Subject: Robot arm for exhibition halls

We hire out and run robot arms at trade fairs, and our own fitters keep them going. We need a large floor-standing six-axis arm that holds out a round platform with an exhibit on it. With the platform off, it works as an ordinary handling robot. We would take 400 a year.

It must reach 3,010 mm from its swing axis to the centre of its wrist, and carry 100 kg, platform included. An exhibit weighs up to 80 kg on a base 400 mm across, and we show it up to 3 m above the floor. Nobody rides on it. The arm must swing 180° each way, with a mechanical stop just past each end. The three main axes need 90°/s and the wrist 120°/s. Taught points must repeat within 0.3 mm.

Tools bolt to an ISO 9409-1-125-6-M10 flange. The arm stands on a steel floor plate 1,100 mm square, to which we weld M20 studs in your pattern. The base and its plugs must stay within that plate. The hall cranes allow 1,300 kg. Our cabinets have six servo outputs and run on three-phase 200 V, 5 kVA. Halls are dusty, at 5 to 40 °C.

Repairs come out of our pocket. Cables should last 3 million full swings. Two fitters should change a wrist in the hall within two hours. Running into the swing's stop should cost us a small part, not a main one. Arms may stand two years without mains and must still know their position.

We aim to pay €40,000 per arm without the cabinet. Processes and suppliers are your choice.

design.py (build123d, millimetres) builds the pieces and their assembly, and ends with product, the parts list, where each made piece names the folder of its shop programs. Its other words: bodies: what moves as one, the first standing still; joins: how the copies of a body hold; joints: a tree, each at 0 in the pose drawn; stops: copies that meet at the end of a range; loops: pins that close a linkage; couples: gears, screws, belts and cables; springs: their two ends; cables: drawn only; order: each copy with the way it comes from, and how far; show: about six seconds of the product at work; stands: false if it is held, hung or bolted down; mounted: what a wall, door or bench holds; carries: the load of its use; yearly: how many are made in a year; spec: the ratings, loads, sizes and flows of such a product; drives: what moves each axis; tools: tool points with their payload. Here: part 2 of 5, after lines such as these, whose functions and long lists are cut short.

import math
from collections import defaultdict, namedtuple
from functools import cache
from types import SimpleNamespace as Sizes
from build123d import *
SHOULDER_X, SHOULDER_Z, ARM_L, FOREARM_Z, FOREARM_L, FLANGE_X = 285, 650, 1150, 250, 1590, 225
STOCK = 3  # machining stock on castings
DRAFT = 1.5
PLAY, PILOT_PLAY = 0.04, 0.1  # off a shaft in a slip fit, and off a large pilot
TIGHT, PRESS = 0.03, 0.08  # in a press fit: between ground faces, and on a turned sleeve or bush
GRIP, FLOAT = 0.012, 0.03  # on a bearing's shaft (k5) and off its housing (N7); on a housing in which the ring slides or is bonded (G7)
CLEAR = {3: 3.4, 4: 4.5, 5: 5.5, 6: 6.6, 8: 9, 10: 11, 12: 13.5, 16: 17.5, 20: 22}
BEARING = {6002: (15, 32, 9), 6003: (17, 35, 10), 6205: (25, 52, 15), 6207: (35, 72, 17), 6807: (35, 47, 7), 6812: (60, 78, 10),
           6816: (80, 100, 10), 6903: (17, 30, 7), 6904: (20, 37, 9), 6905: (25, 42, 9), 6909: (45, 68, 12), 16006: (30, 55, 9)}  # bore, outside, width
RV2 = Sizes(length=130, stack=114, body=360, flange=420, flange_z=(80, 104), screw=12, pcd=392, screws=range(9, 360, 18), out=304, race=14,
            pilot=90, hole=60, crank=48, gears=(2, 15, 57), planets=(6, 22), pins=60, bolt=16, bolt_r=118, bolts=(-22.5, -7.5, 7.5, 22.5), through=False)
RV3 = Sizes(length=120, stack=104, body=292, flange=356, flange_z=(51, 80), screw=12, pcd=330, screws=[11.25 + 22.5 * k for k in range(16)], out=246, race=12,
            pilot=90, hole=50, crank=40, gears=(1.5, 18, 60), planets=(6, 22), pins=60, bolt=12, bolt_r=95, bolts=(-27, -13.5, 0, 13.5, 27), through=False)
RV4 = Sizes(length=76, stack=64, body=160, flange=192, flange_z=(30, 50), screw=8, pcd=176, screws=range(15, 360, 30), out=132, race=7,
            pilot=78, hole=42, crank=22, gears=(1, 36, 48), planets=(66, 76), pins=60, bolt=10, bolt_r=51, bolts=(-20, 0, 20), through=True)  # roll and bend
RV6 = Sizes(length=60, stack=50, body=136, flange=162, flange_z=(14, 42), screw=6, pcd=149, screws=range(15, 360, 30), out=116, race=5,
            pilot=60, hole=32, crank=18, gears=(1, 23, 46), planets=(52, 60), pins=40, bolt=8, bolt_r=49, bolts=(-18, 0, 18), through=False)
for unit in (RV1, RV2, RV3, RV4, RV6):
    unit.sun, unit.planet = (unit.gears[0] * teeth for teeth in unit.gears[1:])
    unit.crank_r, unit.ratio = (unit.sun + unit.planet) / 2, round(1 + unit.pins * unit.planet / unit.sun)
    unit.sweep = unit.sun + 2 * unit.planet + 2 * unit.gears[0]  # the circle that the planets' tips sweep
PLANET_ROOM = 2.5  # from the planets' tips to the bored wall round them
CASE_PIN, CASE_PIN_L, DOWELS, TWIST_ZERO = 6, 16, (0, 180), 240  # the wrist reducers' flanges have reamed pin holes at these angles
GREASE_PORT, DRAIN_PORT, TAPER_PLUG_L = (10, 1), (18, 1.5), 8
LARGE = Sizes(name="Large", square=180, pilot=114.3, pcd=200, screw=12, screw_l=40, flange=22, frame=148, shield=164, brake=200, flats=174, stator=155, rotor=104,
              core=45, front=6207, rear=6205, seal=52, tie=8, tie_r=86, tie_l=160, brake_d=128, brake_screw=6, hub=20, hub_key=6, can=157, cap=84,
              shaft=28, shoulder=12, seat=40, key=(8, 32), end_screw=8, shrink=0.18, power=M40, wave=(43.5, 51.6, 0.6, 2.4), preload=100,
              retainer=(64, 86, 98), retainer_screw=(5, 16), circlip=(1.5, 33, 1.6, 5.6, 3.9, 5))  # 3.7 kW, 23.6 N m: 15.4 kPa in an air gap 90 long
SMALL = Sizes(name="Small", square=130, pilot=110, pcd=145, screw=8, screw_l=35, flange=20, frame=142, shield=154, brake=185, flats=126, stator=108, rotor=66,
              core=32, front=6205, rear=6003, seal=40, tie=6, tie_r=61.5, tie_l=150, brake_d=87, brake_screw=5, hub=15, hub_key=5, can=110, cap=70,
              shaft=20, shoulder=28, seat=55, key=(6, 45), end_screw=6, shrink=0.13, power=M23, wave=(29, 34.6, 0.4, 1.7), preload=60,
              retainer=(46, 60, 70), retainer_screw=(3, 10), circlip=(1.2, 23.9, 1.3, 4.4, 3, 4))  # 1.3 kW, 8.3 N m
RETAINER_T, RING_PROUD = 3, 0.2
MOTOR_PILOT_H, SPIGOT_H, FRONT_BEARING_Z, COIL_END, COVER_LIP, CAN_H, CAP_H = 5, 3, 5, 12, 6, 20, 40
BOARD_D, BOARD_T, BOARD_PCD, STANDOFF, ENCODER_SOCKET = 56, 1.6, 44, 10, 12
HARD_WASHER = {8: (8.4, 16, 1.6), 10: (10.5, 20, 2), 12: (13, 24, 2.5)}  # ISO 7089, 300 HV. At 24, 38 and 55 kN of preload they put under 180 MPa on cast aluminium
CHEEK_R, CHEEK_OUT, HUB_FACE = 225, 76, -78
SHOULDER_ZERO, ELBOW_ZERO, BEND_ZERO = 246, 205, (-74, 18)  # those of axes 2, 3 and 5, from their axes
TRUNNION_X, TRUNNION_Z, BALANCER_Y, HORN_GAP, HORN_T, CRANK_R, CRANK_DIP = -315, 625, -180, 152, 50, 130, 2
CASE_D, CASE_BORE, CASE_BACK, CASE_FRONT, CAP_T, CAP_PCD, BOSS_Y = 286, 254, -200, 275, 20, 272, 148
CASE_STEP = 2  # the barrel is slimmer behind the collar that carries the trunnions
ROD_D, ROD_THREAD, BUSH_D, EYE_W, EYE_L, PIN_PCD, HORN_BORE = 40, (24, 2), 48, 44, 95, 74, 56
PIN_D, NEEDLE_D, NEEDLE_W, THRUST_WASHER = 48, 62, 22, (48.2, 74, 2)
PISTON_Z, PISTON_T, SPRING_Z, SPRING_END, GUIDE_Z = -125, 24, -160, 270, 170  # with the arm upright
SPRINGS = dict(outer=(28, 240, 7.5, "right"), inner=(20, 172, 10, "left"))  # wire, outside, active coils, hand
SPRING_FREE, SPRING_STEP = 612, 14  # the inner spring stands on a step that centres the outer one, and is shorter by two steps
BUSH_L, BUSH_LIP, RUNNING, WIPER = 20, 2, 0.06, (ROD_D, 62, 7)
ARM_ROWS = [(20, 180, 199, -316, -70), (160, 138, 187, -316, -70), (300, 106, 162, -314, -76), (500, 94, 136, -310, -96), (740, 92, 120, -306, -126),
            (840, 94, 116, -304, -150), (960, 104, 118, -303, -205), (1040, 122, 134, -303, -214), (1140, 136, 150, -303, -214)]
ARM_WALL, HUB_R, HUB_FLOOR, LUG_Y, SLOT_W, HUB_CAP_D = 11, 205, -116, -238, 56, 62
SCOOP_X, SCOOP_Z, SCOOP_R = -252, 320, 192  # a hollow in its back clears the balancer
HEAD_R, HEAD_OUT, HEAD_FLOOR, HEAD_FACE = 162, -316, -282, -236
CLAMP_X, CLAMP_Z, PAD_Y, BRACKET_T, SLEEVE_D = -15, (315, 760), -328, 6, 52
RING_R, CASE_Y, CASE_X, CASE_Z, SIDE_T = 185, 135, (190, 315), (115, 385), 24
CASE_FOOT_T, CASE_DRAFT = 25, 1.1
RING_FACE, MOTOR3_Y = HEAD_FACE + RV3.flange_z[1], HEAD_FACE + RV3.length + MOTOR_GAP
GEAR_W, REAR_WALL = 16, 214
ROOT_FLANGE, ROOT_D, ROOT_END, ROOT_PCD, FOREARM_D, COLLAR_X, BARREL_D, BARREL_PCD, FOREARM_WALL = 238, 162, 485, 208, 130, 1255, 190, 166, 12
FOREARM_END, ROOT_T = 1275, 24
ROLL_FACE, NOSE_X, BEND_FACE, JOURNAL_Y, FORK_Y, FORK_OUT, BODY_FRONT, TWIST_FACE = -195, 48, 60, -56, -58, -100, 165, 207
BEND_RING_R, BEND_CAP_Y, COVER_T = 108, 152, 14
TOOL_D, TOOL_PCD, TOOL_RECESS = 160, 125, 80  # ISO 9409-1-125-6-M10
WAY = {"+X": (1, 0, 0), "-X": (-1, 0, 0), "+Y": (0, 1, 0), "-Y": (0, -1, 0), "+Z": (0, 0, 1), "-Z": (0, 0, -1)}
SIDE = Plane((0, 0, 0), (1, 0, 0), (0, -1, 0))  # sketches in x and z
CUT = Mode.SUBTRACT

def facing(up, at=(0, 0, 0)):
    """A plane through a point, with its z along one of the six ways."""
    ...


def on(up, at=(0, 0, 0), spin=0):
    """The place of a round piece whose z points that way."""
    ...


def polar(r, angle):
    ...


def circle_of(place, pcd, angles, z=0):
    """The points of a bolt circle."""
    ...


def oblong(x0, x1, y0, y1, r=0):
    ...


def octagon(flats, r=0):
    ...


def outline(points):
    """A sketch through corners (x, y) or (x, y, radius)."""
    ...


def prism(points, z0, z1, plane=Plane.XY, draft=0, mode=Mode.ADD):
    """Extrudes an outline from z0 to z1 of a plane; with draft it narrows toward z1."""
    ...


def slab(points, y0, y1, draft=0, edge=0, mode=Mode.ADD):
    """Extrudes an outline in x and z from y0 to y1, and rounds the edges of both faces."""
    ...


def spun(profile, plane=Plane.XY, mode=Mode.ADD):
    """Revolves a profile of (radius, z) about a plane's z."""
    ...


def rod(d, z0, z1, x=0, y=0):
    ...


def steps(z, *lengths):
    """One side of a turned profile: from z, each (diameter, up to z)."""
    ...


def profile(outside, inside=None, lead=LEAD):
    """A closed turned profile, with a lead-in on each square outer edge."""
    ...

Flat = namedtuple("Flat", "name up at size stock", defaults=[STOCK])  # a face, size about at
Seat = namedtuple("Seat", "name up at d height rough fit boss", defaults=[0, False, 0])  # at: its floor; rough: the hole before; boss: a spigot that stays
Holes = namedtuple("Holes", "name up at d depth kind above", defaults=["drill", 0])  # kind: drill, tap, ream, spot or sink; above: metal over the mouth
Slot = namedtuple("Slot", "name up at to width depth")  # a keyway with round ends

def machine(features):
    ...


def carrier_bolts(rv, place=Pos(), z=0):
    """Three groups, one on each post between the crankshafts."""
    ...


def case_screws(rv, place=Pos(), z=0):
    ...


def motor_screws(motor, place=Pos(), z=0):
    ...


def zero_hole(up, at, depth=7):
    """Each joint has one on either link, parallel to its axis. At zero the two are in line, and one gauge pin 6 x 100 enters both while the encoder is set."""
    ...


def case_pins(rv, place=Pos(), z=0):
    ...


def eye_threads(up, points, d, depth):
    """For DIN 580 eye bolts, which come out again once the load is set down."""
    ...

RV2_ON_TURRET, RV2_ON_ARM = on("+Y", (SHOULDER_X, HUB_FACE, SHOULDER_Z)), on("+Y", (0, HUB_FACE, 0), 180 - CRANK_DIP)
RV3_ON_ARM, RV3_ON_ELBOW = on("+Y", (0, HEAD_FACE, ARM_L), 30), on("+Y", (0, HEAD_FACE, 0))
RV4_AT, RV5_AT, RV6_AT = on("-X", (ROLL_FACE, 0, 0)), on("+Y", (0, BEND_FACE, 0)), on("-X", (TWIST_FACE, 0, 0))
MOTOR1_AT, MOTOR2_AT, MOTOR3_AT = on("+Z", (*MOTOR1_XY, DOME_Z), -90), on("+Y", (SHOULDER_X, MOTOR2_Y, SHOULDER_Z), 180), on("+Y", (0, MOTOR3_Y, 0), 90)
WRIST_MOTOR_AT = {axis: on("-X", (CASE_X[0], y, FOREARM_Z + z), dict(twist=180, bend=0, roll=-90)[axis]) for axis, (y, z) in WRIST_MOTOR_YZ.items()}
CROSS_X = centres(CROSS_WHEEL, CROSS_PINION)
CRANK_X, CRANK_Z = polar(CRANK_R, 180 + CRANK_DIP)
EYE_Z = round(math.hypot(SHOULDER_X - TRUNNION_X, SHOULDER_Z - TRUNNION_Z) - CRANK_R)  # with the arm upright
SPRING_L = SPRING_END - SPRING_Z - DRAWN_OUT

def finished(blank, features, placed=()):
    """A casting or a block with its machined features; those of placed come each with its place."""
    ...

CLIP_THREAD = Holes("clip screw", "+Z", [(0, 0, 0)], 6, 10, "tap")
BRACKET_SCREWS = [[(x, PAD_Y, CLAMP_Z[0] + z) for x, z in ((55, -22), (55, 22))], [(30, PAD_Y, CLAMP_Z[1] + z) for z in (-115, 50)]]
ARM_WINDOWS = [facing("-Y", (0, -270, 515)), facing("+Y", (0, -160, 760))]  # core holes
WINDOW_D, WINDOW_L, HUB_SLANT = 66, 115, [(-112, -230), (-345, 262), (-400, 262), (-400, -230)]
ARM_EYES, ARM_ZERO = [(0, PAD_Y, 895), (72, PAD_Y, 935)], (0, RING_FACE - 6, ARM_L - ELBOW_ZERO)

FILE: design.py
ARM_CUTS = [
    Seat("shoulder face", "+Y", (0, HUB_FACE, 0), RV2.body + 8, STOCK, 56),
    Seat("shoulder pilot", "+Y", (0, HUB_FACE - 5, 0), RV2.pilot, 5, 52, True),
    Holes("shoulder bolts", "+Y", carrier_bolts(RV2, RV2_ON_ARM), CLEAR[RV2.bolt], HUB_FACE - HUB_FLOOR),
    Flat("stop lug", "+Y", (0, -8, 288), (140, 130)),
    Seat("elbow face", "+Y", (0, HEAD_FACE, ARM_L), RV3.body + 8, STOCK, 56),
    Seat("elbow pilot", "+Y", (0, HEAD_FACE - 5, ARM_L), RV3.pilot, 5, 52, True),
    Holes("elbow bolts", "+Y", carrier_bolts(RV3, RV3_ON_ARM), CLEAR[RV3.bolt], HEAD_FACE - HEAD_FLOOR),
    Holes("shoulder spot faces", "-Y", carrier_bolts(RV2, RV2_ON_ARM, HUB_FLOOR - HUB_FACE + 2), 27, 0, "spot", 3),
    Holes("elbow spot faces", "-Y", carrier_bolts(RV3, RV3_ON_ARM, HEAD_FLOOR - HEAD_FACE + 2), 21, 0, "spot", 3),
    Seat("shoulder cap seat", "+Y", (0, HUB_FLOOR - 11, 0), HUB_CAP_D, HUB_FACE - HUB_FLOOR + 6, 52, True),
    Seat("elbow cap seat", "-Y", (0, HEAD_FLOOR, ARM_L), HUB_CAP_D, 8, 52, True),
    Seat("crank pin face", "-Y", (CRANK_X, LUG_Y, CRANK_Z), 96, STOCK),
    Seat("crank pin bore", "-Y", (CRANK_X, HUB_FLOOR + 8, CRANK_Z), PIN_D, HUB_FLOOR + 8 - LUG_Y, 0, True),
    Holes("crank pin screws", "-Y", circle_of(on("-Y", (CRANK_X, LUG_Y, CRANK_Z)), PIN_PCD, range(45, 360, 90)), 8, 16, "tap"),
    Holes("bracket pads", "-Y", sum(BRACKET_SCREWS, []), 40, 0, "spot", STOCK),
    Holes("bracket screws", "-Y", sum(BRACKET_SCREWS, []), 8, 16, "tap"),
    eye_threads("-Y", ARM_EYES, 20, 42),
    zero_hole("+Y", (0, -8, SHOULDER_ZERO), 12),
    zero_hole("+Y", ARM_ZERO, 12),
]


def evenly(rows, count):
    """Rows at even steps, on curves that pass through the given ones and never overshoot them."""
    rates = [[(v - u) / (b[0] - a[0]) for u, v in zip(a, b)] for a, b in zip(rows, rows[1:])]
    slopes = [rates[0], *([2 * p * q / (p + q) if p * q > 0 else 0 for p, q in zip(a, b)] for a, b in zip(rates, rates[1:])), rates[-1]]
    for i in range(count):
        z = rows[0][0] + i * (rows[-1][0] - rows[0][0]) / (count - 1)
        k = max(j for j in range(len(rates)) if rows[j][0] <= z)
        h = rows[k + 1][0] - rows[k][0]
        t = (z - rows[k][0]) / h
        yield [(1 + 2 * t) * (1 - t) ** 2 * a + t * (1 - t) ** 2 * h * p + t * t * (3 - 2 * t) * b + t * t * (t - 1) * h * q
               for a, b, p, q in zip(rows[k], rows[k + 1], slopes[k], slopes[k + 1])]


def arm_beam(wall=0):
    """The beam between the hubs, crowned along its parting; with a wall, the room inside it."""
    sections = []
    for z, outer, inner, y0, y1 in evenly(ARM_ROWS, 17):
        half = [(outer - wall, y0 + wall, 30 - wall), (inner - wall, y1 - wall, 30 - wall)]
        corners = [(0, y0 + wall - 3), *half, (0, y1 - wall + 4), *[(-x, y, r) for x, y, r in half[::-1]]]
        sections.append(Pos(0, 0, z) * outline(corners).outer_wire())
    return Solid.make_loft(sections)


def arm_scoop(wall=0):
    return on("+Y", (SCOOP_X, BALANCER_Y + 8, SCOOP_Z), 180) * Solid.make_sphere(SCOOP_R + wall)


def rod_slot(wall=0):
    """The room in which the balancer's rod swings, from buffer to buffer."""
    corners = [(46, 66, 10), (-5, 125, 30), (-45, 275, 0), (-130, 275, 0), (-130, -185, 0), (2, -185, 0), (46, -66, 10)]
    half = SLOT_W / 2 + wall
    face = SIDE.offset(-BALANCER_Y - half) * outline([(CRANK_X + wall + x, CRANK_Z + z, r) for x, z, r in corners])
    return Solid.extrude(face, (0, -2 * half, 0))


def arm_windows(length):
    outer = outline(oblong(-WINDOW_D / 2, WINDOW_D / 2, -WINDOW_L / 2, WINDOW_L / 2, WINDOW_D / 2))
    return [ARM_WINDOWS[0] * Solid.extrude(outer, (0, 0, length)), ARM_WINDOWS[1] * rod(WINDOW_D, 0, length)]


@cache
def arm_outside():
    axis2, axis3, pin = facing("+Y"), facing("+Y", (0, 0, ARM_L)), facing("+Y", (CRANK_X, 0, CRANK_Z))
    with BuildPart() as p:
        add(arm_beam())
        add(arm_scoop(), mode=CUT)
        # Shoulder hub: a skirt over the reducer, and a deep dish whose rim runs out on a slant
        spun([(0, -330), (HUB_R - 14, -330), (HUB_R, -62, 6), (HUB_R - 6, -58), (HUB_R - 7, -14, 3), (RV2.body / 2 + 6, -14), (RV2.body / 2 + 5, HUB_FACE + STOCK), (0, HUB_FACE + STOCK)], axis2)
        spun([(0, HUB_FACE + STOCK), (RV2.body / 2 + 5, HUB_FACE + STOCK), (RV2.body / 2 + 6, -14), (0, -14)], axis2, CUT)
        prism(HUB_SLANT, -250, 250, Plane.YZ, mode=CUT)
        spun([(0, HUB_FLOOR - 10), (44, HUB_FLOOR - 10, 3), (48, HUB_FLOOR, 4), (166, HUB_FLOOR, 24), (178, -340), (0, -340)], axis2, CUT)
        # Lug for the balancer's pin, its rib, and the slot in which the rod swings
        spun([(0, HUB_FLOOR + 5), (62, HUB_FLOOR + 5), (58, LUG_Y - STOCK, 6), (0, LUG_Y - STOCK)], pin)
        slab(oblong(CRANK_X, CRANK_X + 76, CRANK_Z - 46, CRANK_Z + 46, 16), HUB_FLOOR + 5, LUG_Y + 2, draft=1)
        rib = Plane((CRANK_X, 0, CRANK_Z + 20), Vector(math.cos(math.radians(27)), 0, math.sin(math.radians(27))), Vector(-math.sin(math.radians(27)), 0, math.cos(math.radians(27))))
        prism([(30, HUB_FLOOR + 5), (288, HUB_FLOOR + 5), (288, -282), (240, -282), (40, LUG_Y + 4), (30, LUG_Y + 4)], -9, 9, rib)
        add(rod_slot(), mode=CUT)
        # Elbow hub, with its dish for the bolts
        spun([(0, HEAD_OUT), (HEAD_R - 14, HEAD_OUT, 8), (HEAD_R, HEAD_FACE + 32, 3), (0, HEAD_FACE + 32)], axis3)
        spun([(0, HEAD_FLOOR - 8), (42, HEAD_FLOOR - 8, 3), (46, HEAD_FLOOR, 4), (120, HEAD_FLOOR, 8), (131, HEAD_OUT - 1), (0, HEAD_OUT - 1)], axis3, CUT)
        add(axis3 * rod(RV3.body + 10, HEAD_FACE + STOCK, -150), mode=CUT)
        slab([(-62, 1018), (0, 790, 28), (62, 1018)], -296, HEAD_OUT + 2, draft=12)
        # Stop lug, lifting bosses and bracket pads
        slab([(-62, 228, 8), (62, 228, 8), (68, 272, 10), (0, 350, 14), (-68, 272, 10)], -84, STOCK - 8, draft=3)
        for x, _, z in sum(BRACKET_SCREWS, []):
            spun([(0, -30), (21, -30), (17, STOCK), (0, STOCK)], facing("-Y", (x, PAD_Y, z)))
        for at in ARM_EYES:
            spun([(0, -45), (30, -45), (25, 0, 5), (0, 0)], facing("-Y", at))
        spun([(0, -48), (18, -48), (12, 0, 3), (0, 0)], facing("+Y", ARM_ZERO))
        add([plane * rod(56, -300, 0) for plane in (axis3,)] + [axis2 * rod(56, HUB_FLOOR - 10, 0)], mode=CUT)
    return p.part


@cache
def arm_room():
    """The cored room in the beam, from hub to hub."""
    with BuildPart() as p:
        add(arm_beam(ARM_WALL))
        slab(oblong(-250, 250, 150, ARM_L - 110), -400, 0, mode=Mode.INTERSECT)
        add(facing("+Y") * rod(2 * HUB_R - 26, -400, 0), mode=CUT)
        add([arm_scoop(ARM_WALL), rod_slot(ARM_WALL)], mode=CUT)
        prism([(y + ARM_WALL, z) for y, z in HUB_SLANT], -250, 250, Plane.YZ, mode=CUT)
        spun([(0, -400), (HEAD_R - 18, -400), (HEAD_R - 18, HEAD_FACE - 30), (HEAD_R + 2, HEAD_FACE - 12), (HEAD_R + 2, 0), (0, 0)], facing("+Y", (0, 0, ARM_L)), CUT)
    return p.part


@cache
def arm_casting():
    outside, room = arm_outside(), arm_room()
    with BuildPart() as p:
        add(outside)
        add([room, *arm_windows(90)], mode=CUT)
    return p.part


def make_lower_arm():
    return finished(arm_casting(), ARM_CUTS)


# ---------------------------------------------------------------- Elbow housing and forearm

ROOT_AT, BARREL_AT = on("+X", (CASE_X[1], 0, 0)), on("+X", (FOREARM_END, 0, 0))
ROOT_SCREWS, BARREL_SCREWS = range(15, 360, 30), range(18, 360, 36)
UP_TO_FOREARM = Pos(0, 0, FOREARM_Z)
ELBOW_GREASE, GEAR_CASE_GREASE = circle_of(MOTOR3_AT, 216, [90]), [(252, y, CASE_Z[1] + 14) for y in (-14, 84)]
OUTRIGGER_Y = -CASE_Y - SIDE_T - 2
OUTRIGGER_SCREWS = [(236, OUTRIGGER_Y, z) for z in (64, 100)]
# The gear case is bolted to the elbow housing, since no spindle reaches past the ring to the motors' seats
# Its foot is bolted to the ring's thick arm and its side to the ear above; the apron braces the foot, so that they make a box
CASE_BOLTS = [Vector(x, -CASE_Y, z) for x in (228, 284) for z in (226, 266)]
FOOT_BOLTS = [Vector(x, MOTOR3_Y, z) for x, z in ((152, -63), (165, 0), (152, 63), (212, 30), (212, 85), (265, 85))]
CASE_DOWELS = [Vector(256, -CASE_Y, 246), Vector(180, MOTOR3_Y, -28)]
CASE_BOLT_SEATS, FOOT_BOLT_SEATS = [at - Vector(0, SIDE_T - 1) for at in CASE_BOLTS], [at + Vector(0, CASE_FOOT_T - 1) for at in FOOT_BOLTS]
ELBOW_CUTS = [
    Seat("reducer face", "-Y", (0, RING_FACE, 0), 2 * RING_R + 6, STOCK, RV3.body - 10),
    Seat("reducer seat", "-Y", (0, RING_FACE + 25, 0), RV3.body, 25, 246, True),
    Holes("case screws", "-Y", case_screws(RV3, RV3_ON_ELBOW, RV3.flange_z[1]), RV3.screw, 25, "tap"),
    Flat("outrigger pad", "-Y", (246, OUTRIGGER_Y, 82), (60, 80)),
    Holes("outrigger screws", "-Y", OUTRIGGER_SCREWS, 8, 13, "tap"),
    Holes("gear case bolt seats", "-Y", CASE_BOLT_SEATS, 27, 0, "spot", 1),
    Flat("motor and foot face", "+Y", (91, MOTOR3_Y, -14), (442, 288)),
    Seat("elbow motor pilot", "+Y", (0, MOTOR3_Y - 17, 0), LARGE.pilot, 17, 100, True),
    Holes("elbow motor screws", "+Y", motor_screws(LARGE, MOTOR3_AT), LARGE.screw, 20, "tap"),
    Holes("elbow grease port", "+Y", ELBOW_GREASE, GREASE_PORT, 19, "tap"),
    Flat("gear case face", "+Y", (256, -CASE_Y, 243), (112, 100), 2),
    Holes("foot bolts", "+Y", FOOT_BOLTS, 16, 30, "tap"),
    Holes("gear case bolts", "+Y", CASE_BOLTS, CLEAR[16], SIDE_T + 1),
    *[Holes("gear case dowel", "+Y", [at], 10, 13, "ream") for at in CASE_DOWELS],
    zero_hole("-Y", (0, RING_FACE + 1, -ELBOW_ZERO), 21),
]
CASE_TOOLING = [(CASE_X[1] - 12, y, z) for y in (-55, -20, 60, 95) for z in (66, 102)]
GEAR_CASE_CUTS = [
    Flat("side face", "-Y", (250, -CASE_Y, 204), (132, 190)),
    Holes("side bolts", "-Y", CASE_BOLTS, 16, 26, "tap"),
    Flat("foot face", "-Y", (212, MOTOR3_Y, CASE_Z[0] - 130), (260, 260)),
    Holes("foot bolts", "-Y", FOOT_BOLTS, CLEAR[16], CASE_FOOT_T + 1),
    Holes("foot bolt seats", "+Y", FOOT_BOLT_SEATS, 27, 0, "spot", 1),
    *[Holes("side dowel", "-Y", [at], 10, 12, "ream") for at in CASE_DOWELS],
    Flat("motor face", "-X", (CASE_X[0], 0, FOREARM_Z), (2 * CASE_Y + 10,) * 2),
    *[Seat("wrist motor pilot", "-X", (place * Pos(0, 0, -7)).position, SMALL.pilot, 7, 76, True) for place in WRIST_MOTOR_AT.values()],
    Holes("wrist motor screws", "-X", [p for place in WRIST_MOTOR_AT.values() for p in motor_screws(SMALL, place)], SMALL.screw, 17, "tap"),
    Seat("forearm face", "+X", (CASE_X[1], 0, FOREARM_Z), ROOT_FLANGE + 12, STOCK, 110),
    Seat("bearing ring recess", "+X", (CASE_X[1] - 6, 0, FOREARM_Z), 150, 6, 110),
    Seat("bearing ring seat", "+X", (CASE_X[1] - 28, 0, FOREARM_Z), 124, 22, 110, True),
    Holes("inner shaft spot face", "+X", [(REAR_WALL, 0, FOREARM_Z)], 44, 0, "spot", 1),
    Seat("inner shaft bearing", "+X", (REAR_WALL - 9, 0, FOREARM_Z), 32 - GRIP, 9, 0, True),
    Holes("inner ring relief", "+X", [(REAR_WALL - 11, 0, FOREARM_Z)], 26, 0, "spot", 2),
    Holes("forearm screws", "+X", circle_of(UP_TO_FOREARM * ROOT_AT, ROOT_PCD, ROOT_SCREWS), 12, 31, "tap"),
    Holes("forearm dowels", "+X", circle_of(UP_TO_FOREARM * ROOT_AT, ROOT_PCD, DOWELS), 10, 12, "ream"),
    Holes("tooling holes", "+X", CASE_TOOLING, 5.5, 15),
    Holes("grease ports", "+Z", GEAR_CASE_GREASE, GREASE_PORT, 31, "tap"),
]


@cache
def elbow_casting():
    axis3, out, bore = facing("+Y"), -CASE_Y - SIDE_T, RV3.body / 2
    with BuildPart() as p:
        # Ring for the reducer, its thick arm, and the ear with its pads and stop lug
        spun([(0, RING_FACE - STOCK), (RING_R, RING_FACE - STOCK), (RING_R - 2, MOTOR3_Y - 3, 12), (127, MOTOR3_Y - 3), (125, MOTOR3_Y + STOCK), (0, MOTOR3_Y + STOCK)], axis3)
        underside = [(100, -150), (158, -126, 20), (262, 42, 20), (306, 42, 12)]
        slab([(-70, 168), *underside, (306, 288, 20), (200, 288, 40)], out, -CASE_Y - 1, draft=2)
        slab([*underside, (306, CASE_Z[0] - 3, 12), (100, CASE_Z[0] - 3)], out, MOTOR3_Y + STOCK, draft=2)
        slab(oblong(206, 304, 200, 286, 16), -CASE_Y - 3, 2 - CASE_Y, draft=2)
        slab(oblong(222, 270, 48, 116, 10), out + 1, OUTRIGGER_Y - STOCK, draft=2)
        slab([(122, 152, 8), (176, 120, 8), (210, 226, 8), (166, 244, 8)], out + 1, -182, draft=4)
        slab([(-24, 10 - RING_R), (-10, -ELBOW_ZERO - 10, 8), (10, -ELBOW_ZERO - 10, 8), (24, 10 - RING_R)], -CASE_Y - 1, RING_FACE + 1, draft=2)  # for the zero hole
        # Rooms for the reducer and for the roll motor
        spun([(0, -170), (bore - STOCK + 0.5, -170), (bore - STOCK - 0.5, RING_FACE + 22), (126, RING_FACE + 22), (125, MOTOR3_Y - 16, 2), (53, MOTOR3_Y - 16), (54, -90), (0, -90)], axis3, CUT)
        prism([(-CASE_Y - 1, 159), (-94, 116), (-94, 200), (-CASE_Y - 1, 200)], -190, 190, Plane.YZ, mode=CUT)
    return p.part


def make_elbow_housing():
    return finished(elbow_casting(), ELBOW_CUTS)


@cache
def gear_case_room():
    """The cored room for the wheels, and its four openings."""
    front, (low, top) = CASE_X[1], CASE_Z
    with BuildPart() as p:
        prism([(-98, low + 14, 30), (CASE_Y - 14, low + 14, 30), (CASE_Y - 14, top - 14, 30), (-46, top - 14, 30), (-98, 312, 40)], REAR_WALL + 1, front - 26, Plane.YZ)
        add([facing("+X", (front, 0, FOREARM_Z)) * rod(118, -40, STOCK), *[place * rod(82, -92, STOCK) for place in WRIST_MOTOR_AT.values()]])
    return p.part


@cache
def gear_case_casting():
    (back, front), (low, top), room = CASE_X, CASE_Z, gear_case_room()
    with BuildPart() as p:
        # Case, forearm boss, equipment pads, foot, and the lipped apron that braces it and shields the elbow motor
        prism([(-CASE_Y - STOCK, low, 14), (CASE_Y, low, 14), (CASE_Y, top, 14), (-52, top, 40), (-CASE_Y - STOCK, 299, 30)], back - STOCK, front - 4, Plane.YZ, draft=CASE_DRAFT)
        fillet(p.faces().sort_by(Axis.X)[-1].edges(), 8)
        spun([(0, -12), (ROOT_FLANGE / 2 + 4, -12), (ROOT_FLANGE / 2 + 2, STOCK), (0, STOCK)], facing("+X", (front, 0, FOREARM_Z)))
        for x, y, z in GEAR_CASE_GREASE:
            prism(oblong(x - 46, x + 46, y - 26, y + 26, 10), top - 6, z, draft=6)
        apron = [(148, -122, 4), (160, -130, 4), (264, 42, 6), (front - 12, 42, 10), (front - 12, low + 8)]
        slab([*apron[1:], (front - 26, low + 8), (front - 26, 56), (256, 56, 10), (161, -101, 4), (148, -97, 3), (138, -115, 3)], MOTOR3_Y, CASE_Y - 22)
        slab([*apron, (back + 2, low + 8), (back + 2, low - 5), (125, 80, 20), (125, -105, 20)], MOTOR3_Y - STOCK, MOTOR3_Y + CASE_FOOT_T)
        add(room, mode=CUT)
    return p.part


def on_case(x, y, z, lean, spin):
    """A place on a drafted side of the gear case; y and z are those of the side's rear edge."""
    back = CASE_X[0] - STOCK
    return Pos(back, y, z) * Rot(lean, 0, 0) * Rot(0, CASE_DRAFT, 0) * Pos(x - back, 0, 0) * Rot(0, 0, spin)


# The screws of the cable clips: on the slant, on a pad, and twice on the left side
CASE_CLIPS = [on_case(202, -106, 331, 45, -90), Pos(272, *GEAR_CASE_GREASE[0][1:]) * Rot(0, 0, 180), *[on_case(296, CASE_Y, z, -90, 0) for z in (320, 150)]]


def make_gear_case():
    return finished(gear_case_casting(), GEAR_CASE_CUTS, [(place, CLIP_THREAD) for place in CASE_CLIPS])


# The forearm is too long for the lathe: both faces are ground whole in one chucking, parallel within 0.02, and dowels locate it in place of spigots
FOREARM_OUTSIDE = [(ROOT_FLANGE / 2, CASE_X[1] - STOCK), (ROOT_FLANGE / 2, CASE_X[1] + ROOT_T + 0.5, 4), (ROOT_D / 2, CASE_X[1] + ROOT_T + 2, 6), (ROOT_D / 2 - 2, ROOT_END - 5, 6),
                   (FOREARM_D / 2 + 3, ROOT_END + 6, 10), (FOREARM_D / 2 - 1, COLLAR_X - 2, 6), (BARREL_D / 2, COLLAR_X - 0.5, 3), (BARREL_D / 2, FOREARM_END + STOCK)]
FOREARM_INSIDE = [(ROOT_D / 2 - 14, CASE_X[1] - STOCK), (ROOT_D / 2 - 15, ROOT_END - 25), (FOREARM_D / 2 + 3 - FOREARM_WALL, ROOT_END), (FOREARM_D / 2 - 1 - FOREARM_WALL, FOREARM_END + STOCK)]


def head_seats(pcd, angles, x, head, r):
    """Flats on the back of a flange, cut from above and from below by an end mill whose axis passes at x."""
    return [Slot("screw seat", "+Z" if z > 0 else "-Z", *[(x, y + s * (head - 1) / 2, math.copysign(r, z)) for s in (-1, 1)], 16, r - abs(z) + (head + 1) / 2) for y, z in (polar(pcd / 2, a) for a in angles)]


FOREARM_CUTS = [
    Flat("root face", "-X", (CASE_X[1], 0, 0), (ROOT_FLANGE + 4,) * 2),
    Flat("tip face", "+X", (FOREARM_END, 0, 0), (BARREL_D + 4,) * 2),
    Holes("root screws", "-X", circle_of(ROOT_AT, ROOT_PCD, ROOT_SCREWS), CLEAR[12], ROOT_T + 3),
    *head_seats(ROOT_PCD, ROOT_SCREWS, CASE_X[1] + ROOT_T + 8, HARD_WASHER[12][1], ROOT_FLANGE / 2),
    Holes("root dowels", "-X", circle_of(ROOT_AT, ROOT_PCD, DOWELS), 10, 13, "ream"),
    Holes("tip screws", "+X", circle_of(BARREL_AT, BARREL_PCD, BARREL_SCREWS), CLEAR[10], FOREARM_END - COLLAR_X + 3),
    *head_seats(BARREL_PCD, BARREL_SCREWS, COLLAR_X - 8, HARD_WASHER[10][1], BARREL_D / 2),
    Holes("tip dowels", "+X", circle_of(BARREL_AT, BARREL_PCD, DOWELS), 10, 13, "ream"),
]


@cache
def forearm_casting():
    with BuildPart() as p:
        spun(FOREARM_OUTSIDE + FOREARM_INSIDE[::-1], facing("+X"))
    return p.part


def make_forearm():
    return finished(forearm_casting(), FOREARM_CUTS)


def turned(shape, features=()):
    """A turned piece with its holes and keyways."""
    with BuildPart() as p:
        spun(shape)
        machine(features)
    return p.part


# The roll housing, the bend cap and the tool flange are drawn in their reducer's frame.
BARREL_BACK = FOREARM_L + ROLL_FACE - FOREARM_END
ROLL_HOUSING = profile([*steps(RV4.flange_z[1], (RV4.flange + 2, 88)), *steps(104, (BARREL_D, BARREL_BACK))],
                       steps(RV4.flange_z[1], (RV4.body, 65), (142, 80), (68 + FLOAT, 93), (62, BARREL_BACK)), 1)
ROLL_GREASE = {"+X": (RV4.flange / 2, 0, 73), "-X": (-RV4.flange / 2, 0, 73)}  # the inlet and the air bleed; the outlet is in the wrist base
ROLL_HOUSING_CUTS = [
    Holes("case screws", "-Z", case_screws(RV4, z=RV4.flange_z[1]), RV4.screw, 18, "tap"),
    Holes("forearm screws", "+Z", circle_of(Pos(), BARREL_PCD, BARREL_SCREWS, BARREL_BACK), 10, 26, "tap"),
    Holes("dowels", "+Z", circle_of(Pos(), BARREL_PCD, DOWELS, BARREL_BACK), 10, 12, "ream"),
    Holes("case pin", "-Z", case_pins(RV4, z=RV4.flange_z[1])[:1], CASE_PIN, CASE_PIN_L / 2, "ream"),
    *[f for up, at in ROLL_GREASE.items() for f in (Holes("port spot face", up, [at], 16, 0, "spot", 1), Holes("grease port", up, [at], GREASE_PORT, 28, "tap"))],
]


def make_roll_housing():
    return turned(ROLL_HOUSING, ROLL_HOUSING_CUTS)


# ---------------------------------------------------------------- Wrist

SLEEVE_SEAT = 55
ROLL_ZERO = case_pins(RV4, RV4_AT)[1]  # its mate is the free pin hole in the reducer's flange
# Grease that has passed the roll reducer leaves under the neck, and that of the bend reducer under the mitre gears
WRIST_OUTLETS = [(ROLL_FACE + 55, 0, -39), (20, 0, -46)]

WRIST_BASE_CUTS = [
    Seat("roll face", "-X", (ROLL_FACE, 0, 0), RV4.flange + 14, STOCK, 36),
    Seat("roll pilot", "-X", (ROLL_FACE + 5, 0, 0), RV4.pilot, 5, 36, True),
    Holes("roll bolts", "-X", carrier_bolts(RV4, RV4_AT), RV4.bolt, 20, "tap"),
    Seat("bend face", "+Y", (0, BEND_FACE, 0), 140, STOCK, 68),
    Seat("bend pilot", "+Y", (0, 20, 0), RV4.pilot, BEND_FACE - 20, 68, True),
    Holes("bend bolts", "+Y", carrier_bolts(RV4, RV5_AT), RV4.bolt, 20, "tap"),
    Seat("journal face", "-Y", (0, JOURNAL_Y, 0), 100, STOCK, 44),
    Seat("sleeve seat", "-Y", (0, -22, 0), SLEEVE_SEAT, -22 - JOURNAL_Y, 44, True),
    Seat("nose face", "+X", (NOSE_X, 0, 0), 98, 20, 68),
    Seat("nose cap seat", "+X", (NOSE_X - 8, 0, 0), 80, 8, 68, True),
    Seat("pinion room", "+X", (-42, 0, 0), 78.5, NOSE_X + 34, 68),
    Seat("pinion bearings", "+X", (-64, 0, 0), 47 + FLOAT, 18, 38, True),
    Holes("inner ring relief", "+X", [(-70, 0, 0)], 43, 0, "spot", 6),
    Holes("grease outlets", "-Z", WRIST_OUTLETS, GREASE_PORT, 19, "tap"),
    zero_hole("-X", ROLL_ZERO, 16),
    zero_hole("-Y", (BEND_ZERO[0], -52.5, BEND_ZERO[1]), 12),
]


@cache
def wrist_base_room():
    """The cored room for the bevel gears."""
    with BuildPart() as p:
        spun([(0, ROLL_FACE - STOCK), (22, ROLL_FACE - STOCK), (22, -80), (20, -72), (20, -46), (36.5, -46, 4), (36.5, 70), (0, 70)], facing("+X"))
        add([facing("+Y") * rod(72, 0, BEND_FACE + STOCK), facing("-Y") * rod(48, 0, STOCK - JOURNAL_Y)])
    return p.part


@cache
def wrist_base_casting():
    room = wrist_base_room()
    with BuildPart() as p:
        spun([(0, ROLL_FACE - STOCK), (76, ROLL_FACE - STOCK), (75, ROLL_FACE + 19, 4), (60, ROLL_FACE + 32, 6), (30, ROLL_FACE + 34), (30, -56), (46, -44, 8), (46, NOSE_X + STOCK), (0, NOSE_X + STOCK)], facing("+X"))
        prism([(-53, 0), (-51, -39, 22), (51, -39, 22), (53, 0), (51, 39, 22), (-51, 39, 22)], ROLL_FACE + 20, -10, Plane.YZ)
        prism([(-66, -13), (-66, 13), (ROLL_ZERO.Y - 8, 8, 7), (ROLL_ZERO.Y - 8.5, 0), (ROLL_ZERO.Y - 8, -8, 7)], ROLL_FACE - STOCK, ROLL_FACE + 14, Plane.YZ)  # for the zero hole
        spun([(0, JOURNAL_Y - STOCK), (44, JOURNAL_Y - STOCK), (48, 26, 5), (65, 31, 4), (66, BEND_FACE + STOCK), (0, BEND_FACE + STOCK)], facing("+Y"))
        add(room, mode=CUT)
    return p.part


def make_wrist_base():
    return finished(wrist_base_casting(), WRIST_BASE_CUTS)


def cover_outline(inset=0):
    """The eight-sided outline of the fork's right arm."""
    half = [(-82 + inset, 52 - 0.6 * inset, 22), (-36 + 0.3 * inset, 84 - inset, 26), (48, 84 - inset, 40), (BODY_FRONT - 3 - inset, 56 - inset, 20 - inset / 2)]
    return half + [(x, -z, r) for x, z, r in half[::-1]]


COVER_SCREWS = [(x, FORK_OUT, s * z) for s in (-1, 1) for x, z in ((-70, 44), (-28, 75), (58, 72), (149, 47))]
BEND_RING_Y, POCKET_Y = BEND_FACE + RV4.flange_z[0], -70
FORK_TOOLING = [(x, FORK_OUT, s * z) for s in (-1, 1) for x, z in ((100, 59), (124, 54))]
PLANET_FLOOR, TWIST_GREASE = TWIST_FACE - RV6.planets[1] - 3, (CROSS_X + 14, 0, 35)  # grease enters at the last mitre pair and leaves through the tool flange
WRIST_BODY_CUTS = [
    Holes("tooling holes", "-Y", FORK_TOOLING, 16, 4.5, "sink", STOCK),
    Holes("tooling holes", "-Y", FORK_TOOLING, 5.5, FORK_Y - FORK_OUT + 2, above=STOCK),
    Holes("tooling holes", "+Y", [(x, BEND_RING_Y - 4, z) for x, _, z in FORK_TOOLING], 5.5, 20),
    Flat("cover face", "-Y", (40, FORK_OUT, 0), (256, 176)),
    Seat("wheel pocket", "-Y", (0, POCKET_Y, 0), 138, POCKET_Y - FORK_OUT, 68),
    Seat("pinion pocket", "-Y", (CROSS_X, POCKET_Y, 0), 92, POCKET_Y - FORK_OUT, 44),
    Seat("fork bearing", "-Y", (0, FORK_Y + 1, 0), 78 - GRIP, FORK_Y + 1 - POCKET_Y, 68, True),
    Seat("sleeve shoulder", "-Y", (CROSS_X, JOURNAL_Y, 0), 62, JOURNAL_Y - POCKET_Y, 44),
    Seat("sleeve seat", "-Y", (CROSS_X, -26, 0), SLEEVE_SEAT, -26 - JOURNAL_Y, 44, True),
    Holes("cover screws", "-Y", COVER_SCREWS, 6, 14, "tap"),
    Seat("bend reducer face", "+Y", (0, BEND_RING_Y, 0), RV4.flange + 6, STOCK, RV4.body - 10),
    Seat("bend reducer seat", "+Y", (0, BEND_RING_Y - 25, 0), RV4.body, 25, RV4.body - 10, True),
    Holes("bend case screws", "+Y", case_screws(RV4, RV5_AT, RV4.flange_z[0]), RV4.screw, 27, "tap"),
    Holes("case pin", "+Y", case_pins(RV4, RV5_AT, RV4.flange_z[0])[:1], CASE_PIN, CASE_PIN_L / 2, "ream"),
    Flat("twist reducer face", "+X", (BODY_FRONT, 0, 0), (210, 176)),
    Seat("twist reducer seat", "+X", (BODY_FRONT - 9, 0, 0), RV6.body, 9, 116, True),
    Seat("planet room", "+X", (PLANET_FLOOR, 0, 0), RV6.sweep + 3 * PLANET_ROOM, BODY_FRONT - 9 - PLANET_FLOOR, 44),
    Seat("bevel gear way", "+X", (CROSS_X + 16, 0, 0), 52.4, PLANET_FLOOR - CROSS_X - 16, 44),
    Seat("bevel gear bearing", "+X", (CROSS_X + 27, 0, 0), 55 - GRIP, PLANET_FLOOR - CROSS_X - 27, 50, True),
    Holes("twist case screws", "+X", case_screws(RV6, RV6_AT, RV6.flange_z[1]), RV6.screw, 14, "tap"),
    Holes("grease inlet", "+Z", [TWIST_GREASE], GREASE_PORT, 14, "tap"),
    zero_hole("-Y", (BEND_ZERO[0], FORK_OUT, BEND_ZERO[1]), FORK_Y - FORK_OUT + 1),
    zero_hole("+X", *case_pins(RV6, RV6_AT, RV6.flange_z[1]), 29),
]


@cache
def wrist_body_casting():
    cross = facing("+Y", (CROSS_X, 0, 0))
    with BuildPart() as p:
        slab(cover_outline(), FORK_OUT - STOCK, FORK_Y)
        prism(oblong(-92, 88, -83, 83, 36), BODY_FRONT - 28, BODY_FRONT + STOCK, Plane.YZ)
        spun([(0, BEND_RING_Y - 24), (BEND_RING_R, BEND_RING_Y - 24, 4), (BEND_RING_R, BEND_RING_Y + STOCK, 4), (0, BEND_RING_Y + STOCK)], facing("+Y"))
        slab([(30, -100), (BODY_FRONT - 20, -56), (BODY_FRONT - 20, 56), (30, 100)], BEND_RING_Y - 22, BEND_RING_Y - 4)
        slab([(CROSS_X - 35, -35, 34), (BODY_FRONT - 20, -35), (BODY_FRONT - 20, 35), (CROSS_X - 35, 35, 34)], FORK_Y - 2, 38)
        slab(oblong(CROSS_X - 15, BODY_FRONT - 20, -8, 8), 36, BEND_RING_Y - 20)
        # Rooms for the gears
        spun([(0, -110), (66, -110), (66, POCKET_Y - STOCK), (36, POCKET_Y - STOCK), (36, 0), (0, 0)], facing("+Y"), CUT)
        add(facing("+Y") * rod(RV4.body - 2 * STOCK, 50, 110), mode=CUT)
        spun([(0, -110), (43, -110), (43, POCKET_Y - STOCK), (24, POCKET_Y - STOCK), (24, -30), (28, -28), (28, 30, 6), (0, 30)], cross, CUT)
        spun([(0, CROSS_X), (24, CROSS_X), (24, BODY_FRONT - 20), (60, BODY_FRONT - 20), (61, BODY_FRONT + 10), (0, BODY_FRONT + 10)], facing("+X"), CUT)
    return p.part


def make_wrist_body():
    return finished(wrist_body_casting(), WRIST_BODY_CUTS)


WRIST_GREASE = [(x, FORK_OUT - COVER_T, 0) for x in (22, 122)]  # the nipple over the wheel
WRIST_COVER_CUTS = [
    Flat("joint face", "+Y", (40, FORK_OUT, 0), (256, 176)),
    Holes("screw seats", "-Y", [(x, y - 8, z) for x, y, z in COVER_SCREWS], 12, 0, "spot", COVER_T - 8),
    Holes("screws and gauge pin", "+Y", [*COVER_SCREWS, (BEND_ZERO[0], FORK_OUT, BEND_ZERO[1])], CLEAR[6], COVER_T + 1),
    Holes("grease ports", "-Y", WRIST_GREASE, GREASE_PORT, 10, "tap"),
]


@cache
def wrist_cover_casting():
    with BuildPart() as p:
        slab(cover_outline(), FORK_OUT + STOCK, FORK_OUT - COVER_T, draft=3)
        chamfer(p.faces().sort_by(Axis.Y)[0].edges(), 5)
        slab(cover_outline(22), FORK_OUT + STOCK, FORK_OUT - 7, draft=10, mode=CUT)
    return p.part


def make_wrist_cover():
    return finished(wrist_cover_casting(), WRIST_COVER_CUTS)


CAP_END, CAP_SEAT = BEND_CAP_Y - BEND_FACE, RV4.flange_z[1] + 18
BEND_CAP = profile([*steps(RV4.flange_z[1], (RV4.flange + 8, CAP_SEAT + 4), (156, CAP_END - 6)), (72, CAP_END)],
                   [*steps(RV4.flange_z[1], (RV4.body, 65), (142, 78), (BEARING[6904][1] + FLOAT, 88)), (0, 88), (0, CAP_END)], 1)
BEND_GREASE = circle_of(Pos(), 90, (90, 270), CAP_END)  # the inlet and the air bleed; the outlet is in the wrist base
BEND_CAP_CUTS = [
    Holes("screw seats", "+Z", case_screws(RV4, z=CAP_SEAT), HARD_WASHER[8][1] + 1, 0, "spot", 4),
    Holes("screws", "+Z", case_screws(RV4, z=CAP_SEAT), CLEAR[RV4.screw], 19),
    Holes("grease ports", "+Z", BEND_GREASE, GREASE_PORT, 17, "tap"),
]


def make_bend_cap():
    return turned(BEND_CAP, BEND_CAP_CUTS)


TOOL_FACE, TOOL_SCREWS, TOOL_DOWEL_DEPTH = TWIST_FACE - FLANGE_X, range(30, 360, 60), 11
TOOL_OUTLET = (0, 0, TOOL_FACE + 7)  # its plug lies flush with the floor of the recess
TOOL_FLANGE = profile(steps(TOOL_FACE, (TOOL_D, 0)), [*steps(TOOL_FACE, (TOOL_RECESS, TOOL_FACE + 7)), (0, TOOL_FACE + 7), (0, -5), *steps(-5, (RV6.pilot, 0))], 1)
TOOL_FLANGE_CUTS = [
    Holes("bolt seats", "-Z", carrier_bolts(RV6, z=-9), 14, 0, "spot", -9 - TOOL_FACE),
    Holes("carrier bolts", "-Z", carrier_bolts(RV6, z=-9), CLEAR[RV6.bolt], 10),
    Holes("tool screws", "-Z", circle_of(Pos(), TOOL_PCD, TOOL_SCREWS, TOOL_FACE), 10, 21.5, "tap"),
    Holes("tool dowel", "-Z", circle_of(Pos(), TOOL_PCD, [0], TOOL_FACE), 10, TOOL_DOWEL_DEPTH, "ream"),
    Holes("grease outlet", "-Z", [TOOL_OUTLET], GREASE_PORT, 9, "tap"),
    zero_hole("+Z", *case_pins(RV6), 9),
]


def make_tool_flange():
    return turned(TOOL_FLANGE, TOOL_FLANGE_CUTS)


# ---------------------------------------------------------------- Balancer

CAP_SCREWS, JACKING_HOLES, CORE_HOLE = range(15, 360, 30), [(0, y, CASE_BACK - 6) for y in (-50, 50)], 30
CASE_ROOM = [(0, CASE_BACK + 12), (CASE_BORE / 2 + 3, CASE_BACK + 12, 12), (CASE_BORE / 2 + 3, CASE_FRONT - 55), (CASE_BORE / 2 - STOCK, CASE_FRONT - 35),
             (CASE_BORE / 2 - STOCK, CASE_FRONT + STOCK), (0, CASE_FRONT + STOCK)]
BALANCER_CASE_CUTS = [
    Seat("cap face", "+Z", (0, 0, CASE_FRONT), CASE_D + 12, STOCK, CASE_BORE - 10),
    Seat("cap seat", "+Z", (0, 0, CASE_FRONT - 6), CASE_BORE, 6, CASE_BORE - 10, True),
    Holes("cap screws", "+Z", circle_of(Pos(), CAP_PCD, CAP_SCREWS, CASE_FRONT), 8, 23, "tap"),
    Holes("jacking holes", "-Z", JACKING_HOLES, 12, 23, "tap", 1),  # two screws here take the springs' load off the pins
    Holes("drain", "+X", [(CASE_D / 2 - CASE_STEP, 0, CASE_BACK + 32)], 6, 14),  # on the underside; the case also breathes through it
    *[f for up, s in (("-Y", -1), ("+Y", 1)) for f in (Seat("boss face", up, (0, s * BOSS_Y, 0), 100, STOCK), Seat("bearing seat", up, (0, s * (BOSS_Y - 24), 0), NEEDLE_D - GRIP, 24, 0, True))],
]


@cache
def balancer_case_outside():
    r = CASE_D / 2
    with BuildPart() as p:
        spun([(0, CASE_BACK - 9), (r - CASE_STEP, CASE_BACK, 18), (r - CASE_STEP, -58, 3), (r + 3, -55, 2), (r + 3, 54), (r, 62), (r, CASE_FRONT - 50), (r + 2, CASE_FRONT - 40), (r + 2, CASE_FRONT + STOCK), (0, CASE_FRONT + STOCK)])
        for up in ("-Y", "+Y"):
            spun([(0, 120), (52, 120), (45, BOSS_Y + STOCK), (0, BOSS_Y + STOCK)], facing(up))
    return p.part


@cache
def balancer_case_casting():
    outside = balancer_case_outside()
    with BuildPart() as p:
        add(outside)
        spun(CASE_ROOM, mode=CUT)
        add(rod(CORE_HOLE, CASE_BACK - 10, CASE_BACK + 20), mode=CUT)
    return p.part


def make_balancer_case():
    return finished(balancer_case_casting(), BALANCER_CASE_CUTS)


FRONT_BUSH_Z, NOSE_Z, ROD_GREASE = CASE_FRONT + CAP_T + 22, CASE_FRONT + CAP_T + 32, (0, CASE_D / 2 + 2, CASE_FRONT + CAP_T / 2)
CAP_AT = Rot(0, 0, 60)  # on its bolt circle the cap is turned so that a grease gun reaches the nipple over the harness
OUTER_PILOT, INNER_PILOT = (outside - 2 * wire - 2 for wire, outside, *_ in SPRINGS.values())
SPRING_INSET = dict(outer=0, inner=SPRING_STEP)
BALANCER_CAP = profile([*steps(GUIDE_Z, (76, SPRING_END - 2 * SPRING_STEP), (INNER_PILOT, SPRING_END - SPRING_STEP), (OUTER_PILOT, SPRING_END), (CASE_BORE - PILOT_PLAY, CASE_FRONT),
                               (CASE_D + 4, CASE_FRONT + CAP_T)), (56, CASE_FRONT + CAP_T), (44, NOSE_Z)], steps(GUIDE_Z, (BUSH_D, FRONT_BUSH_Z), (WIPER[1], NOSE_Z)), 1)
BALANCER_CAP_CUTS = [
    Holes("cap screws", "+Z", circle_of(Pos(), CAP_PCD, CAP_SCREWS, CASE_FRONT + CAP_T), CLEAR[8], CAP_T + 1),
    Holes("nipple thread", "+Y", [ROD_GREASE], GREASE_PORT, 8, "tap"),
    Holes("grease passage", "+Y", [ROD_GREASE], 9, ROD_GREASE[1] - BUSH_D / 2 + 1),  # to the room between the rod's bushes
]


def make_balancer_cap():
    return turned(BALANCER_CAP, BALANCER_CAP_CUTS)


ROD_END = EYE_Z - EYE_L
ROD_THREAD_END, ROD_TIP, ROD_FLATS = ROD_END + 36, ROD_END + 52, 36
ROD = profile(steps(PISTON_Z - PISTON_T - 26, (ROD_THREAD[0], PISTON_Z), (ROD_D - RUNNING, ROD_END), (ROD_THREAD[0] - 3, ROD_END + 4), (ROD_THREAD[0], ROD_THREAD_END),
                    (ROD_THREAD[0] - 4, ROD_TIP)), lead=0.8)
# Held by its flats, the rod takes 300 N m from the nut and from the eye, which a set screw on its plain tip then locks
ROD_CUTS = [Flat("spanner flat", up, Vector(WAY[up]) * ROD_FLATS / 2 + Vector(0, 0, ROD_END - 20), (44, 36), 1.8) for up in ("+X", "-X")]
EYE_LOCK = (27, 0, 44 - EYE_L)
PISTON = profile(steps(SPRING_Z - 20, (SPRINGS["outer"][1], SPRING_Z), (OUTER_PILOT, SPRING_Z + SPRING_STEP), (INNER_PILOT, PISTON_Z + 10)),
                 steps(SPRING_Z - 20, (70, PISTON_Z - PISTON_T), (ROD_THREAD[0] + 1, PISTON_Z), (ROD_D, PISTON_Z + 10)), 1)
BUSH = profile(steps(-BUSH_L, (BUSH_D + PRESS, 0), (BUSH_D + 8, BUSH_LIP)), steps(-BUSH_L, (ROD_D + PRESS, BUSH_LIP)))  # its bore closes to size as it is pressed in
PIN_HEAD, TRUNNION_REACH = (92, 10), HORN_GAP + HORN_T + 3 - BOSS_Y
TRUNNION_PIN = profile(steps(-TRUNNION_REACH - NEEDLE_W, (PIN_D - GRIP, THRUST_WASHER[2] + 0.3 - TRUNNION_REACH), (HORN_BORE - PLAY, 0), PIN_HEAD), lead=0.8)
CRANK_PIN = profile(steps(LUG_Y - HUB_FLOOR - 6, (PIN_D - 2 * GRIP, 0), PIN_HEAD), lead=1)
PIN_SCREWS = circle_of(Pos(), PIN_PCD, range(45, 360, 90), PIN_HEAD[1])
# A sunken nipple fills each bearing between its seals, through a cross hole on the side where the needles carry no load
TRUNNION_PIN_CUTS, CRANK_PIN_CUTS = ([
    Holes("keeper screws", "+Z", PIN_SCREWS, CLEAR[8], PIN_HEAD[1] + 1),
    Holes("nipple seat", "+Z", [(0, 0, 0)], 20, 0, "spot", PIN_HEAD[1]),
    Holes("nipple thread", "+Z", [(0, 0, 0)], GREASE_PORT, 8, "tap"),
    Holes("grease passage", "+Z", [(0, 0, 0)], 8, 3 - min(rows)),
    Holes("cross hole", "+X", [(PIN_D / 2, 0, z) for z in rows], 4, PIN_D / 2, above=0.5),
] for rows in ([-TRUNNION_REACH - NEEDLE_W / 2], [LUG_Y - BALANCER_Y + s * NEEDLE_W / 2 for s in (-1, 1)]))
EYE_CUTS = [
    Seat("left face", "+Y", (0, EYE_W / 2, 0), 90, STOCK),
    Seat("right face", "-Y", (0, -EYE_W / 2, 0), 90, STOCK),
    Seat("bearing seat", "-Y", (0, EYE_W / 2 + 1, 0), NEEDLE_D - GRIP, EYE_W + 1, 0, True),
    Seat("rod face", "-Z", (0, 0, -EYE_L), 72, STOCK),
    Holes("set screw", "+X", [EYE_LOCK], 12, 21, "tap", 1),
    Holes("rod thread", "-Z", [(0, 0, -EYE_L)], ROD_THREAD, 50, "tap"),
]


def make_balancer_rod():
    return turned(ROD, ROD_CUTS)


def make_piston():
    return turned(PISTON)


def make_bronze_bush():
    return turned(BUSH)


def make_trunnion_pin():
    return turned(TRUNNION_PIN, TRUNNION_PIN_CUTS)


def make_crank_pin():
    return turned(CRANK_PIN, CRANK_PIN_CUTS)


@cache
def rod_eye_casting():
    with BuildPart() as p:
        spun([(0, -EYE_W / 2 - STOCK), (41, -EYE_W / 2 - STOCK), (42, 0), (41, EYE_W / 2 + STOCK), (0, EYE_W / 2 + STOCK)], facing("+Y"))
        for side in (-1, 1):
            slab([(-25, -EYE_L - STOCK), (25, -EYE_L - STOCK), (29, -20), (-29, -20)], 0, side * (EYE_W / 2 - 1), draft=2)
    return p.part


def make_rod_eye():
    return finished(rod_eye_casting(), EYE_CUTS)


def make_outer_spring(which="outer"):
    wire, outside, *_ = SPRINGS[which]
    return turned(oblong(outside / 2 - wire, outside / 2, 0, SPRING_L - 2 * SPRING_INSET[which]))


def make_inner_spring():
    return make_outer_spring("inner")


# ---------------------------------------------------------------- Servo motors, in two sizes


def stack_z(m):
    return m.flange + COIL_END + 6, m.frame - COIL_END - 6


def rear_bearing_z(m):
    """It slides in the shield, against a wave washer."""
    return m.frame - SPIGOT_H - m.wave[3]


def tie_screws(m, z):
    return circle_of(Pos(), 2 * m.tie_r, [22.5 + 90 * k for k in range(4)], z)


def retainer_screws(m, z):
    return circle_of(Pos(), m.retainer[1], range(0, 360, 60), z)


def circlip_groove(m):
    """Its diameter, and its two ends."""
    return m.circlip[1], FRONT_BEARING_Z - m.circlip[2], FRONT_BEARING_Z


def brake_screws(m, z):
    return circle_of(Pos(), m.brake_d - 2.4 * m.brake_screw, (60, 180, 300), z)


def standoffs(z):
    return circle_of(Pos(), BOARD_PCD, (90, 270), z)


def power_socket_at(m):
    """On a flat of the frame, over the rear coil ends; its x points to the encoder."""
    return on("+X", (m.flats / 2, 0, m.frame - m.power.flange[0] / 2 - 1), 90)


def encoder_socket_at(m):
    return Pos(0, 0, m.brake + CAP_H)


def power_screws(c, z=0):
    return [Vector(sx * c.fixing[0] / 2, sy * c.fixing[1] / 2, z) for sx in (-1, 1) for sy in (-1, 1)]


def lead_exit_z(m):
    return stack_z(m)[1] + COIL_END / 2


def frame_cuts(m):
    c = m.power
    return [Holes("lead exit", "+X", [(m.flats / 2, 0, lead_exit_z(m))], c.hole, (m.flats - m.stator) / 2 + 2),
            Holes("socket screws", "+X", [(power_socket_at(m) * Pos(at)).position for at in power_screws(c)], c.screw[0], 2 * c.screw[0], "tap")]


def lead_hole(m, z):
    """The brake's leads pass the shield here."""
    return circle_of(Pos(), m.brake_d + 7.5, [0], z)


def faced(casting, shape, holes):
    """A casting whose faces and seats are turned."""
    with BuildPart() as p:
        add(casting)
        spun(shape, mode=Mode.INTERSECT)
        machine(holes)
    return p.part


def flange_profile(m):
    top = m.flange + SPIGOT_H
    return profile(steps(-MOTOR_PILOT_H, (m.pilot - PILOT_PLAY, 0), (1.3 * m.square, m.flange), (m.stator - 4 - 2 * PLAY, top)),
                   steps(-MOTOR_PILOT_H, (m.seal, 7 - MOTOR_PILOT_H), (m.seal - 3, FRONT_BEARING_Z), (BEARING[m.front][1] - GRIP, m.flange - RING_PROUD), (m.retainer[2] + 1, top)))


def flange_cuts(m):
    return [Holes("mounting holes", "-Z", motor_screws(m), CLEAR[m.screw], m.flange + 2), Holes("tie screws", "+Z", tie_screws(m, m.flange), m.tie, 14, "tap"),
            Holes("retainer screws", "+Z", retainer_screws(m, m.flange - RING_PROUD), m.retainer_screw[0], m.retainer_screw[1] - RETAINER_T + 1.5, "tap")]


def flange_casting(m):
    half, clip = m.square / 2, m.square * 0.11
    corners = [tuple(Vector(*p).rotate(Axis.Z, a))[:2] + (6,) for a in range(0, 360, 90) for p in ((half, half - clip), (half - clip, half))]
    with BuildPart() as p:
        prism(corners, -2, m.flange + 2, draft=DRAFT)
        spun([(0, -MOTOR_PILOT_H - 2), (m.pilot / 2 + 2, -MOTOR_PILOT_H - 2), (m.pilot / 2 + 3, 0), (m.stator / 2 + 1, m.flange), (m.stator / 2, m.flange + SPIGOT_H + 2), (0, m.flange + SPIGOT_H + 2)])
    return p.part


def frame_bore(m):
    return steps(m.flange, (m.stator - 4, stack_z(m)[0]), (m.stator, m.frame))


def motor_frame(m):
    """A length of eight-sided extrusion, bored for the stator."""
    with BuildPart() as p:
        prism(octagon(m.flats), m.flange, m.frame)
        spun(profile(steps(m.flange, (1.2 * m.flats, m.frame)), frame_bore(m)), mode=Mode.INTERSECT)
        add([rod(CLEAR[m.tie], m.flange, m.frame, at.X, at.Y) for at in tie_screws(m, 0)], mode=CUT)
        machine(frame_cuts(m))
    return p.part


def shield_profile(m):
    (_, outside, width), mouth = BEARING[m.rear], m.frame - SPIGOT_H
    return profile(steps(mouth, (m.stator - 2 * PLAY, m.frame), (1.1 * m.flats, m.shield)), steps(mouth, (outside + FLOAT, mouth + width), (outside - 7, m.shield)))
